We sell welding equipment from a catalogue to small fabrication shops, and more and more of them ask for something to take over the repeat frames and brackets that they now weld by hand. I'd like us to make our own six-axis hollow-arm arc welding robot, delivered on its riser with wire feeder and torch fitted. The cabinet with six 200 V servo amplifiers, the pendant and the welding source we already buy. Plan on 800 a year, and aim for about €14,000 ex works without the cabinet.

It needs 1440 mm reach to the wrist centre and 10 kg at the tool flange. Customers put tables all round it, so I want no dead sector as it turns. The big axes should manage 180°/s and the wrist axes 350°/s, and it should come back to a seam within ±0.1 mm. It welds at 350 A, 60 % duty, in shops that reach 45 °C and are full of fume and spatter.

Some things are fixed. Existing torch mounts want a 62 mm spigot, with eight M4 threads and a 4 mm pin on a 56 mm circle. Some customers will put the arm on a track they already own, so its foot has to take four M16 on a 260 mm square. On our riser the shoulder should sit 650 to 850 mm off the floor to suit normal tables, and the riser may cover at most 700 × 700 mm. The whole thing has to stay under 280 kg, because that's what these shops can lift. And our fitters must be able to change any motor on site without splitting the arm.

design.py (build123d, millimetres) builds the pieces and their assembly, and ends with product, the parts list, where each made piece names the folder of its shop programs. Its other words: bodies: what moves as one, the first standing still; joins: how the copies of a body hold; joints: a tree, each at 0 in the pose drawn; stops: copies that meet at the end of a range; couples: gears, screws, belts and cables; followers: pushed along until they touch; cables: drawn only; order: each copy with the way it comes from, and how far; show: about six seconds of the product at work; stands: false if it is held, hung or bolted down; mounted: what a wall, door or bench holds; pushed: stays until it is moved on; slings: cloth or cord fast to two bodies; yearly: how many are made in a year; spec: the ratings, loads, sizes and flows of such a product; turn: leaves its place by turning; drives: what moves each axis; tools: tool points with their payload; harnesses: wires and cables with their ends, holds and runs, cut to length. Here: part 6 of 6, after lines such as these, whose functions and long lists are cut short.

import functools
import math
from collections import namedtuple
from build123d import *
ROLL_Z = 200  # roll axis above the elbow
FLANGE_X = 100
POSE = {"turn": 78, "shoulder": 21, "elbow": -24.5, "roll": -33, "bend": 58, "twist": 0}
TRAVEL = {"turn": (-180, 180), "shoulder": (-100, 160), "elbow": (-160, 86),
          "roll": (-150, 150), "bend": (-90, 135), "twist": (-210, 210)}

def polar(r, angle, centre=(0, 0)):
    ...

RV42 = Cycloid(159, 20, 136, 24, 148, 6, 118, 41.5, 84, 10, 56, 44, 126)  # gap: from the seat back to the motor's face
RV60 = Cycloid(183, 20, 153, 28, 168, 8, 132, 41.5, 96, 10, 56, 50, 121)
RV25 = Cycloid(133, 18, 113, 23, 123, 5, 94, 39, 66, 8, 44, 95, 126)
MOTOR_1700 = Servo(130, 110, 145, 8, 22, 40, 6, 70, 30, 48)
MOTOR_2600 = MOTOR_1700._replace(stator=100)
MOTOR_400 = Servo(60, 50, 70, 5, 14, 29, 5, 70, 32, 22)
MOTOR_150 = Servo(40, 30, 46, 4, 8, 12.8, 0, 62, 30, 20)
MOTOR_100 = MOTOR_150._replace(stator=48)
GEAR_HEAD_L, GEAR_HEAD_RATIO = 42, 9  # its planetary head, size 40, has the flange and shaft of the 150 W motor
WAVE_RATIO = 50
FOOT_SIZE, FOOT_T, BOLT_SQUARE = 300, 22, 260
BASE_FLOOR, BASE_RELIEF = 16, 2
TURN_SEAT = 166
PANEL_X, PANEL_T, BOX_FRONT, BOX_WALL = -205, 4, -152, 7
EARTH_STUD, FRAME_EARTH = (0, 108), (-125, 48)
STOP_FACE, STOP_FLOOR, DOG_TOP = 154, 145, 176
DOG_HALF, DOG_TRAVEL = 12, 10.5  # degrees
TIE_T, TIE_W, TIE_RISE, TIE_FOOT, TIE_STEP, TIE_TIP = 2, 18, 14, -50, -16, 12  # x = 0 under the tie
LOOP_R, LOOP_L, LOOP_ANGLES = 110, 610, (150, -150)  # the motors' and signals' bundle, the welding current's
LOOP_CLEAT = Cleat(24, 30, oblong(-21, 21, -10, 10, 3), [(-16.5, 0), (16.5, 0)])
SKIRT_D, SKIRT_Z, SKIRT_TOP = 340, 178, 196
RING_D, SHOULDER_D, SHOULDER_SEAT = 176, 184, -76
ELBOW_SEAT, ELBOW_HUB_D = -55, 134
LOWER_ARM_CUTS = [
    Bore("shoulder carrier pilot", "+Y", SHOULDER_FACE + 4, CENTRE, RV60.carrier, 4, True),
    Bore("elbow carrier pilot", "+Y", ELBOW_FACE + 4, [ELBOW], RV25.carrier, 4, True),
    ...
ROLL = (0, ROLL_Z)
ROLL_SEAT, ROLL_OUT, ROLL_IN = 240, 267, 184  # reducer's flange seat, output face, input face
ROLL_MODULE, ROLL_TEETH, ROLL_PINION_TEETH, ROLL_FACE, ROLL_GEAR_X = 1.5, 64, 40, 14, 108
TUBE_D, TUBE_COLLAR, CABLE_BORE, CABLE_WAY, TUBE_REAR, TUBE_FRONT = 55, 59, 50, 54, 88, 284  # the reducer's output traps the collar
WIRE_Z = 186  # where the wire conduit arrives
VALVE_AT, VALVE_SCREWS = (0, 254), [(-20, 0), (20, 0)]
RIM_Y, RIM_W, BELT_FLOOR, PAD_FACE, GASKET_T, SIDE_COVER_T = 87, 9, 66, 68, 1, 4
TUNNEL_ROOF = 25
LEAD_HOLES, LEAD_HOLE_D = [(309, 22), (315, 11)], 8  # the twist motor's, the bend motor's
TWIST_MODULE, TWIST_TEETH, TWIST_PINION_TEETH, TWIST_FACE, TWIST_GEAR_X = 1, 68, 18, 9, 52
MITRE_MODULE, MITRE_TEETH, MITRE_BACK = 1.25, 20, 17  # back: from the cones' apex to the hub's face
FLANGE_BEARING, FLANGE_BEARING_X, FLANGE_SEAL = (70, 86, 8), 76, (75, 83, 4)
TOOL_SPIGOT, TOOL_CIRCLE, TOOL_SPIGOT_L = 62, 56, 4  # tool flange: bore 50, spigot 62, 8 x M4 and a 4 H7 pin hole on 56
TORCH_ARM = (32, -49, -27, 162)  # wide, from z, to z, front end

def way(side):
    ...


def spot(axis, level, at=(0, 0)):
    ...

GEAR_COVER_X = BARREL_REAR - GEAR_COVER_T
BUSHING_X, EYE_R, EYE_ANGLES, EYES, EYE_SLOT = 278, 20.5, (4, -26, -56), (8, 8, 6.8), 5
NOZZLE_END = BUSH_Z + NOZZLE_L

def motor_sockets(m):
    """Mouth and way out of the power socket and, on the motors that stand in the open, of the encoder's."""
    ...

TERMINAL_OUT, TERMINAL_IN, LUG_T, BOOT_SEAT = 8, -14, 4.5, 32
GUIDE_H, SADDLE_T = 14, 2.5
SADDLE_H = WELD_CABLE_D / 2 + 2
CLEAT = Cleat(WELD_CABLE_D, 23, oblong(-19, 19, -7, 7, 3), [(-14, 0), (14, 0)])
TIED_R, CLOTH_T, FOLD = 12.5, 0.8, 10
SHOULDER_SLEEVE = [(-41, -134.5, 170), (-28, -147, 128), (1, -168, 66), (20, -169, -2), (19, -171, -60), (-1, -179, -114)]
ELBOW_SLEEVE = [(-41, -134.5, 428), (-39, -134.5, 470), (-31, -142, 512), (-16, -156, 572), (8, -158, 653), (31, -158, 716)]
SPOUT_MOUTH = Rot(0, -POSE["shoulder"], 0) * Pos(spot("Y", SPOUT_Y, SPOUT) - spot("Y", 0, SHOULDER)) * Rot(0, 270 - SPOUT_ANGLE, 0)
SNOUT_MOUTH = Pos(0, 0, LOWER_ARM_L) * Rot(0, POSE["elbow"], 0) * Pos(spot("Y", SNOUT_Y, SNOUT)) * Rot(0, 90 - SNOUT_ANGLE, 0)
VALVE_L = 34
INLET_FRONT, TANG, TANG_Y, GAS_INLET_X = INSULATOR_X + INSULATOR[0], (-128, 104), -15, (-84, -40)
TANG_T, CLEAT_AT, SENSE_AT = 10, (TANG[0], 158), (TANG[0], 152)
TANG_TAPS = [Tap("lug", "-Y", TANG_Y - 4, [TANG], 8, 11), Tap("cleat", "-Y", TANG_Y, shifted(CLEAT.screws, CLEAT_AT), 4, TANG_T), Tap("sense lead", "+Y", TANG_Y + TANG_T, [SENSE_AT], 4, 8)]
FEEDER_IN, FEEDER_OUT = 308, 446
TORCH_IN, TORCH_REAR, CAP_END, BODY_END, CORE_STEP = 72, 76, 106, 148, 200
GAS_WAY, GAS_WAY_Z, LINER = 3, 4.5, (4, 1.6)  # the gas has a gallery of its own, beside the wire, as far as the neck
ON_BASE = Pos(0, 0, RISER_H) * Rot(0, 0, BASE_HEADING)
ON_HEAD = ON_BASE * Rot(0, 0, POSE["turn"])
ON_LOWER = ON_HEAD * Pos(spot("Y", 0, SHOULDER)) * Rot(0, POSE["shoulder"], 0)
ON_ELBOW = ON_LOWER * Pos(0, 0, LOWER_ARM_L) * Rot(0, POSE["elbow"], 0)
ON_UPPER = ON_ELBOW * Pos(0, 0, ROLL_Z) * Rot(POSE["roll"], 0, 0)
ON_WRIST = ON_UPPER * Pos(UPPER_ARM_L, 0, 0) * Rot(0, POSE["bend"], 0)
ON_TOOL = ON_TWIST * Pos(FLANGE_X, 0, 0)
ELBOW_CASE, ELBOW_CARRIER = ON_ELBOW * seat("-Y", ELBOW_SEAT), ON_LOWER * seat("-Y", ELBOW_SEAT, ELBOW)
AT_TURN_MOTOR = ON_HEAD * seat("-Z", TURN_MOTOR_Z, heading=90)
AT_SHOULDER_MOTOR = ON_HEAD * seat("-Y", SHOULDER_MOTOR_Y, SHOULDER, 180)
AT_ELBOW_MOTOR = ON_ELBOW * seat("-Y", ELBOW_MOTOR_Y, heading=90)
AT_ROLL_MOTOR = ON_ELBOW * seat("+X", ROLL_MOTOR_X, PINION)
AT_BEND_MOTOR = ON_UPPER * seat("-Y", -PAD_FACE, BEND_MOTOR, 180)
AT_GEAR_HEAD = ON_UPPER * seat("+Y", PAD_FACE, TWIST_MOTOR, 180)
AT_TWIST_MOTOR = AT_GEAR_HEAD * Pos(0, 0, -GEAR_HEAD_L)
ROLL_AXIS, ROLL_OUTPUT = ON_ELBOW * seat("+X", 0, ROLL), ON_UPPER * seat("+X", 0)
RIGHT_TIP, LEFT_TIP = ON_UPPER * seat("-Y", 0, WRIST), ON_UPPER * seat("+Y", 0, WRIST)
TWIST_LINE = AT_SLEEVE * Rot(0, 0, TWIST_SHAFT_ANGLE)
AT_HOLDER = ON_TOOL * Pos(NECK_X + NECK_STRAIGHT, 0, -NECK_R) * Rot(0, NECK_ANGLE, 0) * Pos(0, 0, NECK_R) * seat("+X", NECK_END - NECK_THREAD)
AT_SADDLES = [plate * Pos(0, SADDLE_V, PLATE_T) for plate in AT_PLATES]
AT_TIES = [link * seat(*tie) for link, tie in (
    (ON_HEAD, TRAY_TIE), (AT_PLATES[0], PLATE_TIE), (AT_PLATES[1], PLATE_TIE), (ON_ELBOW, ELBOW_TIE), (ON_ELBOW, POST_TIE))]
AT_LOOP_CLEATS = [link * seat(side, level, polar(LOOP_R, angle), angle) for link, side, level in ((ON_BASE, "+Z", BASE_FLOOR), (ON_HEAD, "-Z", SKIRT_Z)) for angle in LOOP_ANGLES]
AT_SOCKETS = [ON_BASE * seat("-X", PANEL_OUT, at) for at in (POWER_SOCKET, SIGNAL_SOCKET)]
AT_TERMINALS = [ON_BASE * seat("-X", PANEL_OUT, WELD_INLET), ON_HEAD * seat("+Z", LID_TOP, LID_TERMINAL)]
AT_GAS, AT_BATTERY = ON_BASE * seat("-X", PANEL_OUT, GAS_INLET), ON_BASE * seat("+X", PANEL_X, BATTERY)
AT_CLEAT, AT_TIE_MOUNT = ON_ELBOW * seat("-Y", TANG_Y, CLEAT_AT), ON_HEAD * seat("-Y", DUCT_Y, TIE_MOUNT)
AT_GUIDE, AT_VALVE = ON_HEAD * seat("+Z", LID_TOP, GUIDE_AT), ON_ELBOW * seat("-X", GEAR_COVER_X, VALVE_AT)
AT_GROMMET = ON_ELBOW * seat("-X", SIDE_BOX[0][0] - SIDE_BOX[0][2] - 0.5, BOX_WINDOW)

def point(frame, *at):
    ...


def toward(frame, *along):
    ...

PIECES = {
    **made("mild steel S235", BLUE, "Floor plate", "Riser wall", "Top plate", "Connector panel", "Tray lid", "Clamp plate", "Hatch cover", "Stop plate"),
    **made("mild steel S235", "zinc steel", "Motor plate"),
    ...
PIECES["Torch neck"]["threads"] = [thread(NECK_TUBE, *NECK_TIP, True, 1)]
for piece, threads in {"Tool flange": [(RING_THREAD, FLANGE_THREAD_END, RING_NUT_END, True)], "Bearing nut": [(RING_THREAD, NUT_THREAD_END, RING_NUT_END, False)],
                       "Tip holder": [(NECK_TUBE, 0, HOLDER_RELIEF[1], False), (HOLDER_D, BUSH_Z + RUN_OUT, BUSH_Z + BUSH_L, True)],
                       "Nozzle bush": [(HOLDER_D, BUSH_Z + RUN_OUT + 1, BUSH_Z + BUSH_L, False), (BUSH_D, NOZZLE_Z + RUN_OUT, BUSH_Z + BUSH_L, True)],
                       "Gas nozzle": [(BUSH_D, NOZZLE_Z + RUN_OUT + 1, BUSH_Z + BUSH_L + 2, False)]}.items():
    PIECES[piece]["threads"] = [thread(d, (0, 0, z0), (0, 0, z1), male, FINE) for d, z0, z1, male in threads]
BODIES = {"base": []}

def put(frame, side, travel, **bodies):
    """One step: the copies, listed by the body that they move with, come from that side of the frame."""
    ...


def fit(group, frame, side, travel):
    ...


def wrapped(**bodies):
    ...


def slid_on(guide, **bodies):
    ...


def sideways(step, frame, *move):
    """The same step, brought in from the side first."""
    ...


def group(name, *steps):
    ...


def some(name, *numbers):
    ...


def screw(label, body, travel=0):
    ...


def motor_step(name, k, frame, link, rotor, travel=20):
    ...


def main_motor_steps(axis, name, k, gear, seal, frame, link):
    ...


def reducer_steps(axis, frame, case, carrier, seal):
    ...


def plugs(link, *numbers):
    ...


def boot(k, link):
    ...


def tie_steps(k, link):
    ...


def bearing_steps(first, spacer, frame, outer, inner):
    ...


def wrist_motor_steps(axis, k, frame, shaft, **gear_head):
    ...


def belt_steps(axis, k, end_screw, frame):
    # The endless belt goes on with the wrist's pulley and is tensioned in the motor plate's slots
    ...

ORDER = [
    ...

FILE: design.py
    group("elbow", put(ON_ELBOW, "+Y", 20, elbow="Elbow housing-1"),
          *plugs("elbow", 8, 9), *reducer_steps("elbow", ELBOW_CASE, "elbow", "lower arm", "Elbow carrier seal-1"),
          fit("roll reducer", ON_ELBOW, "+X", 170), screw("roll case", "elbow"),
          put(ON_ELBOW, "-X", 20, elbow=["Dowel-1", "Diamond dowel-1"]), fit("gear cover", ON_ELBOW, "-X", 40), screw("gear cover", "elbow"),
          put(ON_ELBOW, "+Y", 10, elbow="Hatch cover-1"), screw("hatch", "elbow")),
    fit("elbow", ON_ELBOW, "+Y", 40), screw("elbow carrier", "lower arm"),
    *main_motor_steps("elbow", "Main", 2, "Elbow reducer input-1", 3, AT_ELBOW_MOTOR, "elbow"),
    group("fork", put(ON_UPPER, "+X", 20, upper_arm="Upper arm-1"), put(ON_UPPER, "-X", 30, upper_arm="Guide tube-1")),
    fit("fork", ON_UPPER, "+X", 190), screw("root", "upper arm", 450), put(ON_UPPER, "+X", 260, upper_arm="Hole plug-1"),
    put(ON_ELBOW, "-X", 20, elbow="Roll seal-1"), put(ON_ELBOW, "-X", 20, upper_arm="Tube guard-1"), *tie_steps(4, "elbow"),
    *wrist_motor_steps("bend", 1, AT_BEND_MOTOR, "bend rotor"),
    *wrist_motor_steps("twist", 2, AT_GEAR_HEAD, "twist carrier", upper_arm="Twist reducer case-1", twist_carrier="Twist reducer output-1"),
    sideways(put(ON_UPPER, "+X", 25, upper_arm="Tube bushing-1"), ON_UPPER, 0, 0, -110), put(ON_UPPER, "-Z", 110, upper_arm="Room gasket-1"),
    put(ON_ELBOW, "-X", 20, elbow=["Gas valve-1", "Harness grommet-1"]), screw("valve", "elbow"),
    group("rear bracket", put(ON_ELBOW, "+Z", 20, elbow="Rear bracket-1"), *tie_steps(5, "elbow"), put(ON_ELBOW, "+Z", 20, elbow="Junction box-1"), screw("junction", "elbow"),
          put(ON_ELBOW, "+X", 20, elbow="Insulator block-1"), screw("insulator", "elbow"),
          put(ON_ELBOW, "+X", 55, elbow=["Wire inlet-1", "Gas inlet-1"]), put(ON_ELBOW, "+Z", 15, elbow="Set screw-1"), put(ON_ELBOW, "-X", 35, elbow="Conduit coupling-1"),
          screw("sense lead", "elbow")),
    fit("rear bracket", ON_ELBOW, "-X", 120), screw("rear bracket", "elbow"),
    group("roll drive", put(ON_ELBOW, "-X", 20, elbow="Motor adapter-1"), put(ON_ELBOW, "+X", 10, elbow="Adapter seal-1"), put(ON_ELBOW, "-X", 30, elbow="Roll motor seal-1"),
          motor_step("Roll", 1, AT_ROLL_MOTOR, "elbow", "roll rotor", 40), screw("roll motor", "elbow", 140),
          put(ON_ELBOW, "+X", 30, roll_rotor="Roll pinion-1"), put(ON_ELBOW, "+X", 10, roll_rotor="Pinion washer-1"), screw("roll pinion", "roll rotor")),
    sideways(fit("roll drive", ON_ELBOW, "-X", 40), ON_ELBOW, 0, -140, 0),
    *[sideways(screw(f"adapter {side}", "elbow"), ON_ELBOW, 0, out, 0) for side, out in (("left", 140), ("right", -140))],
    group("panel", put(ON_BASE, "-X", 20, base="Connector panel-1"),
          put(ON_BASE, "-X", 30, base=[*some("Panel socket", 1, 2), "Weld terminal-1", "Gas coupling-1"]), screw("sockets", "base"),
          put(ON_BASE, "+X", 20, base=["Terminal nut-1", "Coupling nut-1", "Battery-1", *some("Board spacer", 1, 2, 3, 4)]),
          put(ON_BASE, "+X", 20, base="Encoder board-1"), screw("board", "base"), screw("inner lug 1", "base"), boot(1, "base"),
          screw("earth", "base"), put(ON_BASE, "-X", 30, base="Earth nut-1")),
    screw("frame earth", "base", 60), fit("panel", ON_BASE, "-X", 40), screw("panel", "base"),
    *[step for k in (1, 2) for step in (group(f"clamp plate {k}", put(ON_LOWER, "-Y", 20, lower_arm=f"Clamp plate-{k}"), *tie_steps(k + 1, "lower arm")),
                                        fit(f"clamp plate {k}", ON_LOWER, "-Y", 30))], screw("plates", "lower arm"),
    group("lid", put(ON_HEAD, "+Z", 20, head="Tray lid-1"), put(ON_HEAD, "+Z", 20, head=["Weld terminal-2", "Cable guide-1"]),
          put(ON_HEAD, "-Z", 20, head="Terminal nut-2"), screw("guide", "head"), screw("inner lug 2", "head")),
    fit("lid", ON_HEAD, "+Z", 30), screw("lid", "head"),
    put(ON_UPPER, "+X", 120, upper_arm="Room lid-1"), screw("room lid", "upper arm"),
    put(ON_UPPER, "+X", 15, upper_arm="Feeder bracket-1"), screw("feeder bracket", "upper arm", 420),
    put(ON_UPPER, "+X", 400, upper_arm="Wire feeder-1", elbow="Feeder swivel-1"), screw("feeder", "upper arm"), put(ON_UPPER, "-Y", 15, upper_arm=some("Door screw", 1, 2)),
    group("twist shaft", put(TWIST_LINE, "+Z", 20, wrist="Bearing sleeve-1"), *bearing_steps(5, "Long spacer-1", TWIST_LINE, "wrist", "twist shaft"),
          put(TWIST_LINE, "+Z", 50, twist_shaft="Twist shaft-1"), *[put(TWIST_LINE, "-Z", 15, twist_shaft=name) for name in ("Mitre shim-2", "Mitre gear-2", "End screw-5")]),
    group("pinned flange", put(ON_WRIST, "+X", 20, flange="Tool flange-1"), put(ON_TOOL, "+X", 10, flange="Tool pin-1")),
    group("flange", put(ON_WRIST, "+X", 20, wrist="Bearing housing-1"), put(ON_WRIST, "+X", 20, wrist="Flange bearing outer-1", flange="Flange bearing inner-1"),
          fit("pinned flange", ON_WRIST, "-X", 45), put(ON_WRIST, "+X", 20, flange="Bearing nut-1"),
          put(ON_WRIST, "+X", 20, wrist="Retaining ring-1"), screw("retainer", "wrist"), put(ON_WRIST, "+X", 20, wrist="Flange seal-1")),
    group("wrist", put(ON_WRIST, "+X", 20, wrist="Wrist body-1"), fit("twist shaft", ON_WRIST, "+X", 70),
          put(ON_WRIST, "+Z", 45, wrist=some("Set screw", 2, 3)), *plugs("wrist", 11, 12), put(ON_WRIST, "+X", 20, wrist="Twist gear seal-1"),
          put(ON_WRIST, "+X", 20, wrist=["Dowel-2", "Diamond dowel-2"]), fit("flange", ON_WRIST, "+X", 30), screw("housing", "wrist"),
          put(ON_WRIST, "-Y", 30, wrist="Bend reducer case-1", upper_arm="Bend reducer output-1", bend_input="Bend wave generator-1"), screw("bend case", "wrist")),
    group("bend trunnion", put(RIGHT_TIP, "+Z", 20, upper_arm="Bend trunnion-1"), *bearing_steps(1, "Short spacer-1", RIGHT_TIP, "upper arm", "bend input"),
          put(RIGHT_TIP, "-Z", 35, bend_input="Bend shaft-1")),
    group("twist trunnion", put(LEFT_TIP, "+Z", 20, wrist="Twist trunnion-1"), put(LEFT_TIP, "-Z", 20, upper_arm="Support bearing outer-1", wrist="Support bearing inner-1"),
          put(LEFT_TIP, "+Z", 20, wrist="Twist seal-1"), *bearing_steps(3, "Short spacer-2", LEFT_TIP, "wrist", "twist input"),
          put(LEFT_TIP, "+Z", 30, twist_input="Pulley shaft-1"), *[put(LEFT_TIP, "-Z", 15, twist_input=name) for name in ("Mitre shim-1", "Mitre gear-1", "End screw-4")]),
    fit("wrist", ON_UPPER, "+X", 130),
    fit("bend trunnion", RIGHT_TIP, "+Z", 40), screw("bend trunnion", "upper arm"), screw("bend output", "upper arm"),
    fit("twist trunnion", LEFT_TIP, "+Z", 45), screw("twist trunnion", "wrist"),
    *belt_steps("bend", 1, "Draw screw-1", AT_BEND_MOTOR), *belt_steps("twist", 2, "End screw-3", AT_TWIST_MOTOR),
    put(ON_HEAD, "-Y", 30, head="Duct cover-1"), screw("duct", "head"), put(ON_HEAD, "-Y", 10, head="Tie mount-1"), screw("tie mount", "head"),
    put(ON_ELBOW, "-Y", 30, elbow="Elbow cover-1"), screw("elbow cover", "elbow"),
    put(ON_LOWER * SPOUT_MOUTH, "-Z", 30, head="Sleeve grommet-1"), put(ON_LOWER * SNOUT_MOUTH, "-Z", 30, elbow="Sleeve grommet-2"),
    *[wrapped(lower_arm=f"{joint} sleeve-1") for joint in ("Shoulder", "Elbow")],
    put(ON_LOWER, "-Y", 20, lower_arm=some("Cable saddle", 1, 2)), screw("saddles", "lower arm"), screw("outer lug", "head"), screw("tang", "elbow"),
    put(ON_ELBOW, "-Y", 20, elbow="Cable cleat-1"), screw("cleat", "elbow"), boot(2, "head"), boot(3, "elbow"),
    *[step for k, axis, side, cover in ((1, "bend", "-Y", "Side cover-1"), (2, "twist", "+Y", "Left side cover-1")) for step in (
        put(ON_UPPER, side, 10, upper_arm=f"Side gasket-{k}"), put(ON_UPPER, side, 10, upper_arm=cover), screw(f"{axis} cover", "upper arm"))],
    group("torch mount", put(ON_TOOL, "+X", 20, flange="Torch arm-1"), put(ON_TOOL, "-X", 10, flange=["Tool pin-2", "Diamond pin-1"]),
          put(ON_TOOL, "+X", 10, flange=["Tool pin-3", "Diamond pin-2"]), put(ON_TOOL, "-X", 20, flange="Torch mount-1"), screw("torch arm", "flange")),
    fit("torch mount", ON_TOOL, "+X", 20), screw("mount", "flange"),
    group("torch", put(ON_TOOL, "+X", 20, flange="Torch clamp-1"),
          put(ON_TOOL, "+X", 110, flange=["Torch cap-1", "Torch body-1", "Torch core-1", "Torch insulator-1", "Shock sensor-1"], wrist="Torch swivel-1"),
          put(ON_TOOL, "-X", 15, flange=some("Screw bush", 1, 2, 3)), screw("torch", "flange")),
    fit("torch", ON_TOOL, "+X", 100), screw("torch clamp", "flange"),
    group("neck", put(ON_TOOL, "+X", 20, flange="Torch neck-1"), put(ON_TOOL, "-X", 20, flange="Neck cone-1"), put(ON_TOOL, "+Z", 10, flange="Neck key-1"),
          put(ON_TOOL, "-X", 10, flange="Neck seal-1"), slid_on("Torch neck-1", flange="Neck jacket-1"), slid_on("Neck jacket-1", flange="Neck nut-1"),
          {**wrapped(flange="Neck liner-1"), "in_place": "threaded"}),
    fit("neck", ON_TOOL, "+X", 50),
    *[put(AT_HOLDER, "+Z", 70, flange=name) for name in ("Tip holder-1", "Contact tip-1", "Nozzle bush-1", "Gas nozzle-1")],
]

JOINS = [
    *[[f"Riser wall-{k}", other, "weld"] for k in (1, 2, 3, 4) for other in ("Floor plate-1", "Top plate-1", f"Riser wall-{k % 4 + 1}")],  # MAG, from outside
    # Each sleeve's other end is tied to the neck of its grommet.
    ["Shoulder sleeve-1", "Tie bracket-2", "tie"], ["Elbow sleeve-1", "Tie bracket-3", "tie"],
    *[[a, b, "press"] for a, b in (
        ("Core plug-1", "Lower arm-1"), ("Core plug-2", "Lower arm-1"), ("Dowel-1", "Elbow housing-1"), ("Diamond dowel-1", "Elbow housing-1"),
        ("Dowel-2", "Wrist body-1"), ("Diamond dowel-2", "Wrist body-1"), ("Roll seal-1", "Gear spigot-1"), ("Flange seal-1", "Retaining ring-1"), ("Twist seal-1", "Twist trunnion-1"),
        ("Guide tube-1", "Upper arm-1"), ("Hole plug-1", "Upper arm-1"), ("Support bearing inner-1", "Twist trunnion-1"),
        ("Harness grommet-1", "Elbow housing-1"), ("Tube bushing-1", "Upper arm-1"), ("Sleeve grommet-1", "Duct cover-1"), ("Sleeve grommet-2", "Elbow cover-1"),
        ("Gear spigot-1", "Gear cover-1"), ("Gear bearing outer-1", "Roll gear-1"), ("Tube guard-1", "Guide tube-1"), ("Neck key-1", "Neck cone-1"),
        ("Terminal boot-1", "Terminal nut-1"), ("Terminal boot-2", "Weld terminal-2"), ("Terminal boot-3", "Wire inlet-1"), ("Tool pin-1", "Tool flange-1"))],
    *[[f"{name}-{k}", other, "press"] for name, numbers, other in (
        ("Base dowel", (1, 2), "Top plate-1"), ("Carrier dowel", (1, 2), "Lower arm-1"), ("Tool pin", (2, 3), "Torch arm-1"), ("Diamond pin", (1, 2), "Torch arm-1")) for k in numbers],
    *[[name, "Base-1", "glue"] for name in (*some("Stop buffer", 1, 2), "Glide tape-1")],
    ["Neck cone-1", "Torch neck-1", "solder"],  # silver solder
    # Light transition fits; shoulders, spacers and end screws locate the rings
    *[[f"Small bearing {part}-{k}", other, "press"]
      for first, housing, shaft in ((1, "Bend trunnion-1", "Bend shaft-1"), (3, "Twist trunnion-1", "Pulley shaft-1"), (5, "Bearing sleeve-1", "Twist shaft-1"))
      for k in (first, first + 1) for part, other in (("outer", housing), ("inner", shaft))],
]


# ---------------------------------------------------------------- joints and drives
def hinge(name, on, moves, frame, side="+Z"):
    joint = {"name": name, "type": "hinge", "on": on, "moves": moves, "at": point(frame, 0, 0, 0), "axis": toward(frame, *way(side))}
    return {**joint, "range": [end - POSE[name] for end in TRAVEL[name]]} if name in TRAVEL else joint


JOINTS = [
    hinge("turn", "base", "head", ON_HEAD * Pos(0, 0, TURN_SEAT)),
    hinge("shoulder", "head", "lower arm", ON_LOWER * Pos(0, SHOULDER_SEAT, 0), "+Y"),
    hinge("elbow", "lower arm", "elbow", ON_ELBOW * Pos(0, ELBOW_SEAT, 0), "+Y"),
    hinge("roll", "elbow", "upper arm", ON_UPPER * Pos(ROLL_SEAT, 0, 0), "+X"),
    hinge("bend", "upper arm", "wrist", ON_WRIST, "+Y"),
    hinge("twist", "wrist", "flange", ON_WRIST * Pos(FLANGE_BEARING_X, 0, 0), "+X"),
    hinge("turn rotor", "head", "turn rotor", AT_TURN_MOTOR),
    hinge("shoulder rotor", "head", "shoulder rotor", AT_SHOULDER_MOTOR),
    hinge("elbow rotor", "elbow", "elbow rotor", AT_ELBOW_MOTOR),
    hinge("roll input", "elbow", "roll input", ROLL_AXIS * Pos(0, 0, ROLL_IN)),
    hinge("roll rotor", "elbow", "roll rotor", AT_ROLL_MOTOR),
    hinge("bend input", "upper arm", "bend input", RIGHT_TIP * Pos(0, 0, PAD_FACE)),
    hinge("bend rotor", "upper arm", "bend rotor", AT_BEND_MOTOR),
    hinge("twist shaft", "wrist", "twist shaft", TWIST_LINE * Pos(0, 0, MITRE_BACK)),
    hinge("twist input", "wrist", "twist input", LEFT_TIP * Pos(0, 0, PAD_FACE)),
    hinge("twist carrier", "upper arm", "twist carrier", AT_GEAR_HEAD),
    hinge("twist rotor", "upper arm", "twist rotor", AT_TWIST_MOTOR),
    {**hinge("stop dog", "base", "stop dog", ON_BASE * Pos(0, 0, STOP_FLOOR + 4)), "range": [-DOG_TRAVEL, DOG_TRAVEL]},
]
COUPLES = [
    {"follows": "turn rotor", "drive": "turn", "ratio": RV42.ratio, "between": ["Turn reducer input-1", "Turn reducer carrier-1"], "unit": True},
    {"follows": "shoulder rotor", "drive": "shoulder", "ratio": -RV60.ratio, "between": ["Shoulder reducer input-1", "Shoulder reducer carrier-1"], "unit": True},
    {"follows": "elbow rotor", "drive": "elbow", "ratio": RV25.ratio, "between": ["Elbow reducer input-1", "Elbow reducer carrier-1"], "unit": True},
    {"follows": "roll input", "drive": "roll", "ratio": -WAVE_RATIO, "between": ["Roll wave generator-1", "Roll reducer output-1"], "unit": True},
    {"follows": "roll rotor", "drive": "roll input", "ratio": -ROLL_TEETH / ROLL_PINION_TEETH, "between": ["Roll pinion-1", "Roll gear-1"]},
    {"follows": "bend input", "drive": "bend", "ratio": -WAVE_RATIO - 1, "between": ["Bend wave generator-1", "Bend reducer case-1"], "unit": True},
    {"follows": "bend rotor", "drive": "bend input", "between": ["Motor pulley-1", "Wrist pulley-1"], "belt": "Bend belt-1"},
    {"follows": "twist shaft", "drive": "twist", "ratio": -TWIST_TEETH / TWIST_PINION_TEETH, "between": ["Twist shaft-1", "Tool flange-1"]},
    {"follows": "twist input", "drive": "twist shaft", "ratio": -1, "between": ["Mitre gear-1", "Mitre gear-2"]},
    # The belt passes the bend axis, so this motor also turns with the bend, which the couple leaves out
    {"follows": "twist carrier", "drive": "twist input", "between": ["Motor pulley-2", "Wrist pulley-2"], "belt": "Twist belt-1"},
    {"follows": "twist rotor", "drive": "twist carrier", "ratio": GEAR_HEAD_RATIO, "between": ["Twist motor rotor-1", "Twist reducer output-1"], "unit": True},
]
# Rated and peak torque: the lesser of the reducer's rating and motor x ratio x efficiency (0.8 cycloidal, 0.65 strain
# wave); on the twist, what mitre gears and belt bear. The amplifiers limit the current to the peak.
DRIVES = [{"joint": joint, "by": [f"{motor} motor stator-{k}", f"{motor} motor rotor-{k}"], "rated": rated, "peak": peak, "speed": speed, "brake": True}
          for joint, motor, k, rated, peak, speed in (
              ("turn", "Main", 1, 412, 1029, 230), ("shoulder", "Shoulder", 1, 600, 1500, 200), ("elbow", "Main", 2, 245, 612, 230),
              ("roll", "Roll", 1, 65, 195, 430), ("bend", "Bend", 1, 25, 56, 430), ("twist", "Twist", 1, 12, 25, 630))]
DRIVES[-1]["with"] = "bend"

# ---------------------------------------------------------------- wiring
# Rails, all from the controller's cabinet unless said otherwise; its two-channel stop circuit opens the
# contactors of the motor and brake rails, so that the brakes fall in.
#   200 V three-phase, one servo amplifier a motor, by the power socket (three modules of 8 contacts, 16 A, 400 V): turn and elbow
#     10 A (19 peak), shoulder 12.8 A (24), roll 2.8 A (9), bend 1.6 A (5), twist 0.9 A (3). Each motor has U, V, W and earth.
#   All else by the signal socket (three modules of 17 contacts, 10 A, 160 V). 24 V, 3 A, one brake output a motor.
#   5 V, 0.6 A and six serial pairs, by the encoder board, one screened cable an encoder; the board earths the screens by its spacers.
#   3.6 V from the battery in the base, by the encoder board, for the encoders' turn counters; the controller watches it.
#   From the welding supply: feeder motor 48 V, 2.1 A, and its tacho; gas valve 24 V, 0.2 A; arc sensing box 24 V, which
#     reads the voltage at the tang against the work, which is its 0 V; shock sensor contact, which lies in the stop circuit.
#   Welding current, 350 A at 60 % duty: nine 10 mm2 strands through the turn axis, three of 25 mm2, loose in one sleeve, over
#     shoulder and elbow, three more to the feeder, twelve of 6 mm2 to the torch. It returns from the work by the welding supply's own lead.
#   Protective earth, by the power socket: to each motor and, from the socket's two earth terminals, to the base and to the panel.
WELD_AMPS = 350 * math.sqrt(0.6)  # the steady current that heats alike
ENCODER_CORES = ("red", "black", "blue", "white", "orange", "grey")  # the last is the screen's drain
ENCODER_NETS = [[net for n in motors for net in ("ENC5V", "GND", f"M{n}_D+", f"M{n}_D-", "BACKUP", "SCREEN")] for motors in ((1, 2, 3), (4, 5, 6))]
SIGNAL_NETS = ["+5V", "GND", *[net for nets in ENCODER_NETS for net in nets if "_D" in net], "BAT_SENSE", "SCREEN"]
SIGNAL_COLOURS = [*ENCODER_CORES[:2], *ENCODER_CORES[2:4] * 6, *ENCODER_CORES[4:]]
SLEEVE = "grey sleeve"


def end(on, by, frame, at, out, **more):
    return {"on": on, "by": by, "at": point(frame, *at), "out": toward(frame, *out), **more}


def hold(frame, at, along, **how):
    return {"at": point(frame, *at), "along": toward(frame, *Vector(along).normalized()), **how}


def led(frame, *points):
    return [point(frame, *at) for at in points]


def tie(k, r):
    return hold(AT_TIES[k - 1], (0, 0, TIE_RISE + r), (1, 0, 0), tie=f"Tie bracket-{k}")


def lug(on, frame, at, out, axis):
    return end(on, "ring M8", frame, at, out, row=toward(frame, *axis), amps=400, mm2=95)  # tubular lugs


def covered(cover, *via):
    return {"via": list(via), "cover": cover}


def loop_holds(k):
    return {name: hold(AT_LOOP_CLEATS[n], (0, 0, LOOP_CLEAT.t / 2), (0, 1, 0), by=f"Loop cleat-{n + 1}") for name, n in (("loop start", k), ("loop end", k + 2))}


def rolling_loop(k):
    """Along the base's glide ring, up in a half circle, and back along the head's."""
    start, s = LOOP_ANGLES[k], 1 - 2 * k
    middle, r = (BASE_FLOOR + SKIRT_Z) / 2, (SKIRT_Z - BASE_FLOOR - LOOP_CLEAT.t) / 2
    turn = start + (POSE["turn"] - s * math.degrees((LOOP_L - math.pi * r) / LOOP_R)) / 2
    places = [*[(start + f * (turn - start), middle - r) for f in (0.35, 0.7)],
              *[(turn - s * math.degrees(u / LOOP_R), z) for u, z in (polar(r, a, (0, middle)) for a in range(-90, 91, 45))],
              *[(turn + f * (start + POSE["turn"] - turn), middle + r) for f in (0.3, 0.65)]]
    return ["loop start", LOOP_L, *led(ON_BASE, *[(*polar(LOOP_R, a), z) for a, z in places]), "loop end"]


def wrist_lead(k):
    """From the post along the roll axis to an eye of the bushing."""
    y, z = polar(EYE_R - 1, EYE_ANGLES[k], ROLL)
    return ["post", 397, *led(ON_ELBOW, (TUBE_REAR, y, z), (ROLL_IN, y, z)), f"eye {k + 1}"]


def torch_cable(name, strands, mm2, cover, rear, length, route, front):
    """Copper strands, the wire's liner and the gas hose, side by side in one sheath. Its front end is on a swivel, so it isn't twisted."""
    return {"name": name, "ends": {"rear": rear, "front": front}, "runs": [covered(cover, "rear", length, *route, "front")],
            "wires": [["WELD", "rear.1", "front.1", f"{mm2} mm2 silicone flex black", WELD_AMPS / strands]] * strands,
            "cables": [{"kind": kind, "d": d, "from": "rear", "to": "front"} for kind, d in (("black silicone hose 6x4 for the gas", 6), ("black PTFE hose 4x1.6, the wire's liner", LINER[0]))]}


# Motors: copy, kind, place, size of the leads, rated current.
MOTORS = {"M1": ("Main motor {}-1", MOTOR_1700, AT_TURN_MOTOR, "1.5 mm2 600 V silicone", 10), "M2": ("Shoulder motor {}-1", MOTOR_2600, AT_SHOULDER_MOTOR, "2.5 mm2 600 V silicone", 12.8),
          "M3": ("Main motor {}-2", MOTOR_1700, AT_ELBOW_MOTOR, "1.5 mm2 600 V silicone", 10), "M4": ("Roll motor {}-1", MOTOR_400, AT_ROLL_MOTOR, "AWG18 600 V", 2.8),
          "M5": ("Bend motor {}-1", MOTOR_150, AT_BEND_MOTOR, "AWG22 600 V", 1.6), "M6": ("Twist motor {}-1", MOTOR_100, AT_TWIST_MOTOR, "AWG22 600 V", 0.9)}
MOTOR_ENDS, POWER_LEADS, LOW_LEADS, SCREENED_CABLES = {}, [], [], []
for k, (a, (copy, m, frame, size, amps)) in enumerate(MOTORS.items()):
    power, *signal = motor_sockets(m)
    if signal:
        MOTOR_ENDS[a] = end(copy.format("brake"), "M17 6", frame, *power, fitted_in_place=True)
        MOTOR_ENDS[a + " encoder"] = end(copy.format("encoder"), "M12 8", frame, *signal[0], fitted_in_place=True)
    else:
        MOTOR_ENDS[a] = end(copy.format("brake"), "Micro-Fit 2x6", frame, *power, row=toward(frame, *Vector(power[1]).cross(Vector(1, 0, 0))), fitted_in_place=True)
    leads = [("U", "red", amps), ("V", "white", amps), ("W", "blue", amps), ("PE", "green-yellow", 0)]
    POWER_LEADS += [(f"{a}_{net}", f"{a}.{n + 1}", f"{size} flex {colour}", load) for n, (net, colour, load) in enumerate(leads)]
    LOW_LEADS += [(f"{a}_BK+", f"{a}.5", "AWG24 flex orange", 0.4), (f"{a}_BK-", f"{a}.6", "AWG24 flex black", 0.4)]
    header, first = k // 3, k % 3 * len(ENCODER_CORES)
    SCREENED_CABLES.append({"kind": "6x0.14 screened robot cable, twisted pairs", "d": 4.2, "from": ("main encoders", "wrist encoders")[header], "to": a + " encoder" * len(signal),
                            "cores": [[ENCODER_NETS[header][first + n], str(first + n + 1), str(n + (1 if signal else 7)), colour, 0.1 * (n < 2)] for n, colour in enumerate(ENCODER_CORES)]})
MOTOR_ENDS["M2 encoder"]["exit"] = [0, 0, -1]  # angled plugs
MOTOR_ENDS["M4"]["exit"], MOTOR_ENDS["M4 encoder"]["exit"] = toward(ON_ELBOW, 1, 0, 0), toward(ON_ELBOW, 0, 0, 1)
POWER_LEADS += [("PE", f"{on} earth.1", "2.5 mm2 600 V flex green-yellow", 0) for on in ("frame", "panel")]
LOW_LEADS += [("FEED+", "feeder.8", "AWG20 flex red", 2.1), ("FEED-", "feeder.9", "AWG20 flex black", 2.1),
              ("GAS+", "valve.1", "AWG24 flex brown", 0.2), ("GAS-", "valve.3", "AWG24 flex blue", 0.2)]  # M8, IEC 61076-2-104
contact = len(SIGNAL_NETS) + len(LOW_LEADS)
for to, across, nets, pins in (("feeder", 4.4, ("TACHO+", "TACHO-", "TACHO_A", "TACHO_B", "SHOCK1", "SHOCK2", "FEED_SCREEN"), range(1, 8)),
                               ("sensing", 4, ("ARC24V", "ARC0V", "ARC+", "ARC-", "ARC_SCREEN"), (1, 3, 4, 2, 5))):  # M12, IEC 60947-5-2: supply on 1 and 3
    colours = [*("red", "black", "yellow", "green", "brown", "blue")[:len(nets) - 1], "grey"]
    SCREENED_CABLES.append({"kind": f"{len(nets)}x0.14 screened robot cable, twisted pairs", "d": across, "from": "signal", "to": to,
                            "cores": [[net, str(contact + n + 1), str(pins[n]), colours[n], 0.1 * (n < 2)] for n, net in enumerate(nets)]})
    contact += len(nets)

# The harness is drawn in and tied as the links go together, and its lugs are screwed on just before panel and
# lid close; the order has it in one step, with those screws already in place
MAIN_HARNESS = {
    "name": "Manipulator", "after": "@panel",
    "ends": {
        "power": end("Connector panel-1", "heavy-duty 26", AT_SOCKETS[0], (0, 0, -10), (0, 0, -1), drawn="Panel socket-1", amps=16),
        "signal": end("Connector panel-1", "heavy-duty 51", AT_SOCKETS[1], (0, 0, -10), (0, 0, -1), drawn="Panel socket-2", amps=10),
        "controller": {"board": "Encoder board-1", "ref": "J1"},
        "main encoders": {"board": "Encoder board-1", "ref": "J2"},
        "wrist encoders": {"board": "Encoder board-1", "ref": "J4"},
        "panel earth": end("Connector panel-1", "ring M6", ON_BASE, spot("X", PANEL_X, EARTH_STUD), (0, 0, -1), row=toward(ON_BASE, 1, 0, 0)),
        "frame earth": end("Base-1", "ring M6", ON_BASE, spot("X", BOX_FRONT - BOX_WALL, FRAME_EARTH), (0, 0, 1), row=toward(ON_BASE, -1, 0, 0)),
        "gas in": end("Gas coupling-1", "fitting", AT_GAS, (0, 0, -16), (0, 0, -1)),
        "gas out": end("Gas valve-1", "fitting", ON_ELBOW, (GEAR_COVER_X - 22, -14, VALVE_AT[1] + 7), (0, -1, 0)),
        "valve": end("Gas valve-1", "M8 3", ON_ELBOW, (GEAR_COVER_X - 22, -14, VALVE_AT[1] - 7), (0, -1, 0), fitted_in_place=True),
        "sensing": end("Junction box-1", "M12 5", ON_ELBOW, (-110, 36, 120), (1, 0, 0), fitted_in_place=True, exit=toward(ON_ELBOW, 0, 0, 1)),
        "feeder": end("Wire feeder-1", "M17 9", ON_UPPER, (FEEDER_OUT, 55, -72), (-1, 0, 0), fitted_in_place=True, after="@wrist"),
        **MOTOR_ENDS},
    "holds": {
        "panel": hold(ON_BASE, (-118, -18, 60), (0.4, 1, -0.5)), "board": hold(ON_BASE, (-110, 20, 40), (0.3, 1, -0.4)),
        **loop_holds(0), "tray": hold(ON_HEAD, (-106, -30, 218), (0, -1, 0.5)), "motors": tie(1, 8),
        "spout": hold(ON_LOWER * SPOUT_MOUTH, (0, 0, -2), (0, 0, 1), by="Sleeve grommet-1"), "arm foot": tie(2, TIED_R), "arm top": tie(3, TIED_R),
        "snout": hold(ON_LOWER * SNOUT_MOUTH, (0, 0, -2), (0, 0, 1), by="Sleeve grommet-2"),
        "grommet": hold(AT_GROMMET, (0, 0, -5), (0, 0, 1), by="Harness grommet-1"),
        "elbow": tie(4, 10), "post": tie(5, 7),
        **{f"eye {k + 1}": hold(ROLL_OUTPUT, (*polar(EYE_R, angle), TUBE_FRONT - 2), (0, 0, 1), by="Tube bushing-1") for k, angle in enumerate(EYE_ANGLES)}},
    "runs": [
        ["power", 115, *led(ON_BASE, (-160, -22, 80), (-184, -2, 76)), "panel earth"], ["power", 145, *led(ON_BASE, (-164, -62, 96), (-168, -112, 92)), "frame earth"],
        ["power", 98, "panel"], ["gas in", 98, "board"], ["signal", 122, *led(ON_BASE, (-150, 14, 72), (-122, 2, 52)), "board"],
        ["main encoders", 150, *led(ON_BASE, (-152, 40, 84), (-126, 0, 56)), "board"], ["wrist encoders", 145, *led(ON_BASE, (-152, 36, 62), (-128, 0, 50)), "board"],
        covered("twisted", "signal", 110, *led(ON_BASE, (-164, 48, 104), (-164, 80, 104)), "controller"),
        covered("ties", "panel", 44, "board", 40, "loop start"), rolling_loop(0),
        covered("ties", "loop end", 108, *led(ON_HEAD, (-105, 6, 186)), "tray"),
        covered("sleeve", "tray", 250, *led(ON_HEAD, (-144, -74, 220), (-184, -30, 214), (-178, 30, 216)), "motors"),
        covered("sleeve", "motors", 235, *led(ON_HEAD, (-84, 82, 232), (-58, 100, 272), (-48, 146, 292), (-18, 164, 295)), "M1"),
        ["motors", 235, *led(ON_HEAD, (-84, 80, 236), (-64, 90, 272), (-50, 112, 325), (-16, 124, 344)), "M1 encoder"],
        covered("sleeve", "motors", 270, *led(ON_HEAD, (-82, 78, 232), (-60, 86, 272), (-26, 86, 308), (34, 88, 326)), "M2"),
        ["motors", 360, *led(ON_HEAD, (-80, 86, 228), (-54, 98, 268), (-10, 144, 328), (56, 140, 368)), "M2 encoder"],
        covered(SLEEVE, "tray", 302, *led(ON_HEAD, (-96, -100, 232), (-52, -160, 234), (10, -183, 246)), "spout",
                376, *led(ON_LOWER, *SHOULDER_SLEEVE[:0:-1]), "arm foot", 244, "arm top", 363, *led(ON_LOWER, *ELBOW_SLEEVE[1:]), "snout",
                232, *led(ON_ELBOW, (160, -156, 180), (196, -130, 204), (160, -104, 200)), "grommet"),
        ["grommet", 170, *led(ON_ELBOW, (56, -98, 218), (56, -62, 256)), "gas out"], covered("sleeve", "grommet", 140, *led(ON_ELBOW, (66, -92, 214), (64, -54, 242)), "valve"),
        covered("sleeve", "grommet", 135, *led(ON_ELBOW, (74, -88, 188), (68, -44, 166)), "elbow"),
        covered("sleeve", "elbow", 128, *led(ON_ELBOW, (62, 40, 150)), "M4"), ["elbow", 176, *led(ON_ELBOW, (36, 48, 172), (-16, 58, 174)), "M4 encoder"],
        ["elbow", 218, *led(ON_ELBOW, (36, 38, 164), (-48, 36, 170)), "sensing"],
        covered("sleeve", "elbow", 185, *led(ON_ELBOW, (52, 62, 174), (10, 114, 162)), "M3"),
        ["elbow", 245, *led(ON_ELBOW, (56, 96, 156), (14, 164, 130)), "M3 encoder"],
        covered("sleeve", "elbow", 372, *led(ON_ELBOW, (44, 62, 184), (-40, 92, 188), (-140, 94, 186), (-170, 70, 186), (-144, 45, 186)), "post"),
        wrist_lead(0), covered("ties", "eye 1", 215, *led(ON_UPPER, (*LEAD_HOLES[0], TUNNEL_ROOF), (314, 44, 52), (340, 53, 56), (372, 42, 54), (384, 10, 53)), "M6"),
        [*wrist_lead(1), 77, *led(ON_UPPER, (*LEAD_HOLES[1], TUNNEL_ROOF)), "M5"],
        wrist_lead(2), covered("sleeve", "eye 3", 156, *led(ON_UPPER, (305, 20, -28), (313, 44, -48), (340, 58, -64)), "feeder")],
    "wires": [*[[net, f"power.{n}", *lead] for n, (net, *lead) in enumerate(POWER_LEADS, 1)],
              *[[net, f"signal.{n}", f"controller.{n}", "AWG24 " + SIGNAL_COLOURS[n - 1], 0.6 * (n < 3)] for n, net in enumerate(SIGNAL_NETS, 1)],
              *[[net, f"signal.{n}", *lead] for n, (net, *lead) in enumerate(LOW_LEADS, len(SIGNAL_NETS) + 1)]],
    "cables": [*SCREENED_CABLES, {"kind": "black PU hose 6x4", "d": 6, "from": "gas in", "to": "gas out"}]}

HARNESSES = [
    MAIN_HARNESS,
    {"name": "Welding loop", "after": "@panel",
     "ends": {"panel": lug("Weld terminal-1", AT_TERMINALS[0], (0, 0, TERMINAL_IN), (0, 1, 0), (0, 0, -1)),
              "lid": lug("Weld terminal-2", AT_TERMINALS[1], (0, 0, TERMINAL_IN), (-1, 0, 0), (0, 0, -1))},
     "holds": loop_holds(1),
     "runs": [covered("ties", "panel", 150, *led(ON_BASE, (-165, -60, 52), (-130, -32, 38)), "loop start"), rolling_loop(1),
              covered("ties", "loop end", 235, *led(ON_HEAD, (-128, -6, 184), (-150, 22, 226), (-186, 44, 248)), "lid")],
     "wires": [["WELD", "panel.1", "lid.1", "10 mm2 silicone flex black", WELD_AMPS / 9]] * 9},
    {"name": "Sense lead", "after": "@rear bracket",
     "ends": {"box": end("Junction box-1", "lead", ON_ELBOW, (-110, 12, 124), (1, 0, 0)),
              "tang": end("Wire inlet-1", "ring M4", ON_ELBOW, spot("Y", TANG_Y + TANG_T, SENSE_AT), (1, 0, 0), row=toward(ON_ELBOW, 0, 1, 0))},
     "runs": [["box", 45, "tang"]],
     "wires": [["ELECTRODE", "box.1", "tang.1", "AWG20 silicone flex red", 0.01]]},  # fused in the box
    {"name": "Battery", "after": "Encoder board-1",
     "ends": {"cells": end("Battery-1", "lead", AT_BATTERY, (8, 28, 11), (0, 1, 0)), "board": {"board": "Encoder board-1", "ref": "J3"}},
     "holds": {"panel": hold(ON_BASE, (PANEL_X + 2, -6, 131), (0, 1, 0), by="tape", on="Connector panel-1")},
     "runs": [covered("twisted", "cells", 140, *led(ON_BASE, (-172, -96, 130), (-172, -60, 130)), "panel", 102, *led(ON_BASE, (-178, 58, 126)), "board")],
     "wires": [["BAT+", "cells.1", "board.1", "AWG26 red"], ["GND", "cells.2", "board.2", "AWG26 black"]]},
    {"name": "Welding cable", "after": "Elbow sleeve-1",
     "ends": {"lid": lug("Weld terminal-2", AT_TERMINALS[1], (0, 0, TERMINAL_OUT), (0, -1, 0), (0, 0, 1)),
              "tang": lug("Wire inlet-1", ON_ELBOW, spot("Y", TANG_TAPS[0].level, TANG), (0, 0, 1), (0, -1, 0))},
     "holds": {"guide": hold(AT_GUIDE, (0, 0, GUIDE_H), (0, 1, 0), by="Cable guide-1"), "cleat": hold(AT_CLEAT, (0, 0, CLEAT.t / 2), (0, 1, 0), by="Cable cleat-1"),
               **{f"saddle {k + 1}": hold(at, (0, 0, SADDLE_H), (0, 1, 0), by=f"Cable saddle-{k + 1}") for k, at in enumerate(AT_SADDLES)}},
     "runs": [covered("sleeve", "lid", 102, "guide", 650, *led(ON_HEAD, (-100, -130, 288)),
                      *led(ON_LOWER, (-122, -200, -204), (-52, -222, -156), (-18, -222, -95), (-5, -218, -10), (-21, -200, 90)), "saddle 1", 243, "saddle 2", 520,
                      *led(ON_LOWER, (-45, -186, 540), (-62, -180, 609), (-102, -150, 673), (-152, -105, 721)), *led(ON_ELBOW, (-104, -64, 212), (-126, -38, 200)), "cleat", 43, "tang")],
     "wires": [["WELD", "lid.1", "tang.1", "25 mm2 silicone flex black", WELD_AMPS / 3]] * 3},
    {"name": "Gas hose",
     "ends": {"valve": end("Gas valve-1", "fitting", AT_VALVE, (0, -7, VALVE_L), (0, 0, 1)), "inlet": end("Gas inlet-1", "fitting", ON_ELBOW, (-60, 0, WIRE_Z + 14), (0, 0, 1))},
     "runs": [covered("blue sleeve", "valve", 155, *led(ON_ELBOW, (-35, 0, 246)), "inlet")],
     "cables": [{"kind": "PU hose 6x4", "d": 6, "from": "valve", "to": "inlet"}]},
    torch_cable("Feeder cable", 3, 25, "spiral", end("Gas inlet-1", "mould", ON_ELBOW, (GAS_INLET_X[1], 0, WIRE_Z), (1, 0, 0)), 348, led(ON_ELBOW, (TUBE_REAR, 0, ROLL_Z - 6), (BUSHING_X, 0, ROLL_Z)),
                end("Feeder swivel-1", "mould", ON_ELBOW, (FEEDER_IN, *ROLL), (-1, 0, 0))),
    torch_cable("Torch cable", 12, 6, "sleeve", end("Wire feeder-1", "mould", ON_UPPER, (FEEDER_OUT, 0, 0), (1, 0, 0)), 371, led(ON_WRIST, (8, 0, -8), (70, 0, 0)),
                end("Torch swivel-1", "mould", ON_TOOL, (TORCH_IN, 0, 0), (-1, 0, 0))),
    {"name": "Shock sensor",
     "ends": {"feeder": end("Wire feeder-1", "M8 3", ON_UPPER, (FEEDER_OUT, 17, -30), (1, 0, 0)), "sensor": end("Torch body-1", "lead", ON_TOOL, (112, 22.5, 0), (0, 1, 0))},
     "holds": {"arm": hold(ON_TOOL, (62, TORCH_ARM[0] / 2 + 2, TORCH_ARM[2] - 8), (1, 0, -0.6), tie="Torch arm-1")},
     "runs": [covered("sleeve", "feeder", 344, *led(ON_UPPER, (540, 20, -18), (600, 19, 2)), *led(ON_WRIST, (5, 18, -4), (50, 8, -17), (108, 6, -17)), "arm", 110, *led(ON_TOOL, (92, 36, -40), (108, 48, -12)), "sensor")],
     "wires": [["SHOCK1", "feeder.1", "sensor.1", "AWG24 flex brown", 0.05], ["SHOCK2", "feeder.3", "sensor.2", "AWG24 flex blue", 0.05]]},
]
# The conduit in which the welding wire slides, as in a Bowden cable; it goes on to the wire's drum
CONDUITS = [{"d": 34, "finish": "black rubber", "through": [["elbow", point(ON_ELBOW, x, 0, z), toward(ON_ELBOW, *spot("Y", 0, polar(1, heading)))] for x, z, heading in (
    (-276, WIRE_Z, 184), (-362, 143, 216), (-495, 36, 220), (-606, -56, 219), (-708, -135, 217))]}]

product = {
    "name": "Six-axis hollow-arm arc welding robot",
    "yearly": 800,
    "pieces": PIECES,
    "bodies": BODIES,
    "joins": JOINS,
    "joints": JOINTS,
    "couples": COUPLES,
    "followers": [{"joint": "stop dog", "between": ["Stop dog-1", "Turning head-1"], "pushed": True}],
    "stops": [{"joint": "stop dog", "at": s * DOG_TRAVEL, "between": ["Stop dog-1", f"Stop buffer-{k}"]} for k, s in ((1, -1), (2, 1))],
    "drives": DRIVES,
    "tools": [{"on": "Tool flange-1", "at": point(ON_TOOL, 0, 0, 0), "payload_kg": 10}],
    "slings": [["Shoulder sleeve-1", "lower arm", "head"], ["Elbow sleeve-1", "lower arm", "elbow"]],
    "order": ORDER,
    "harnesses": HARNESSES,
    "cables": CONDUITS,
    "show": [{"move": {"turn": -35, "shoulder": 12, "elbow": 30, "roll": 33, "bend": -25, "twist": -60}, "seconds": 1.5},
             {"move": {"turn": -35, "shoulder": 24, "elbow": 32, "roll": 50, "bend": -32, "twist": -110}, "seconds": 0.8},
             {"move": {"turn": 35, "shoulder": 24, "elbow": 32, "roll": 16, "bend": -32, "twist": 110}, "seconds": 3, "steady": True},
             {"move": {"turn": 0, "shoulder": 0, "elbow": 0, "roll": 0, "bend": 0, "twist": 0}, "seconds": 1.5}],
    "stands": False,
    "mounted": ["Floor plate-1", *some("Floor anchor", 1, 2, 3, 4)],
    "spec": {"grams": 228000, "mates": [["Tool flange-1", f"PCD {TOOL_CIRCLE}"], ["Base-1", f"holes {BOLT_SQUARE}"]],
             "flows": [{"of": "argon", "bar": 0.3, "in": start, "out": end, "bore": 2} for start, end in (  # hoses join the three
                 (point(ON_ELBOW, -60, 0, WIRE_Z + 12), point(ON_ELBOW, GAS_INLET_X[1] - 2, 0, WIRE_Z + GAS_WAY_Z)),
                 (point(ON_ELBOW, FEEDER_IN + 2, 0, ROLL_Z + GAS_WAY_Z), point(ON_UPPER, FEEDER_OUT - 2, 0, GAS_WAY_Z)),
                 (point(ON_WRIST, FLANGE_X + TORCH_IN + 2, 0, GAS_WAY_Z), point(AT_HOLDER, 6, 0, NOZZLE_END - 3)))]},
}
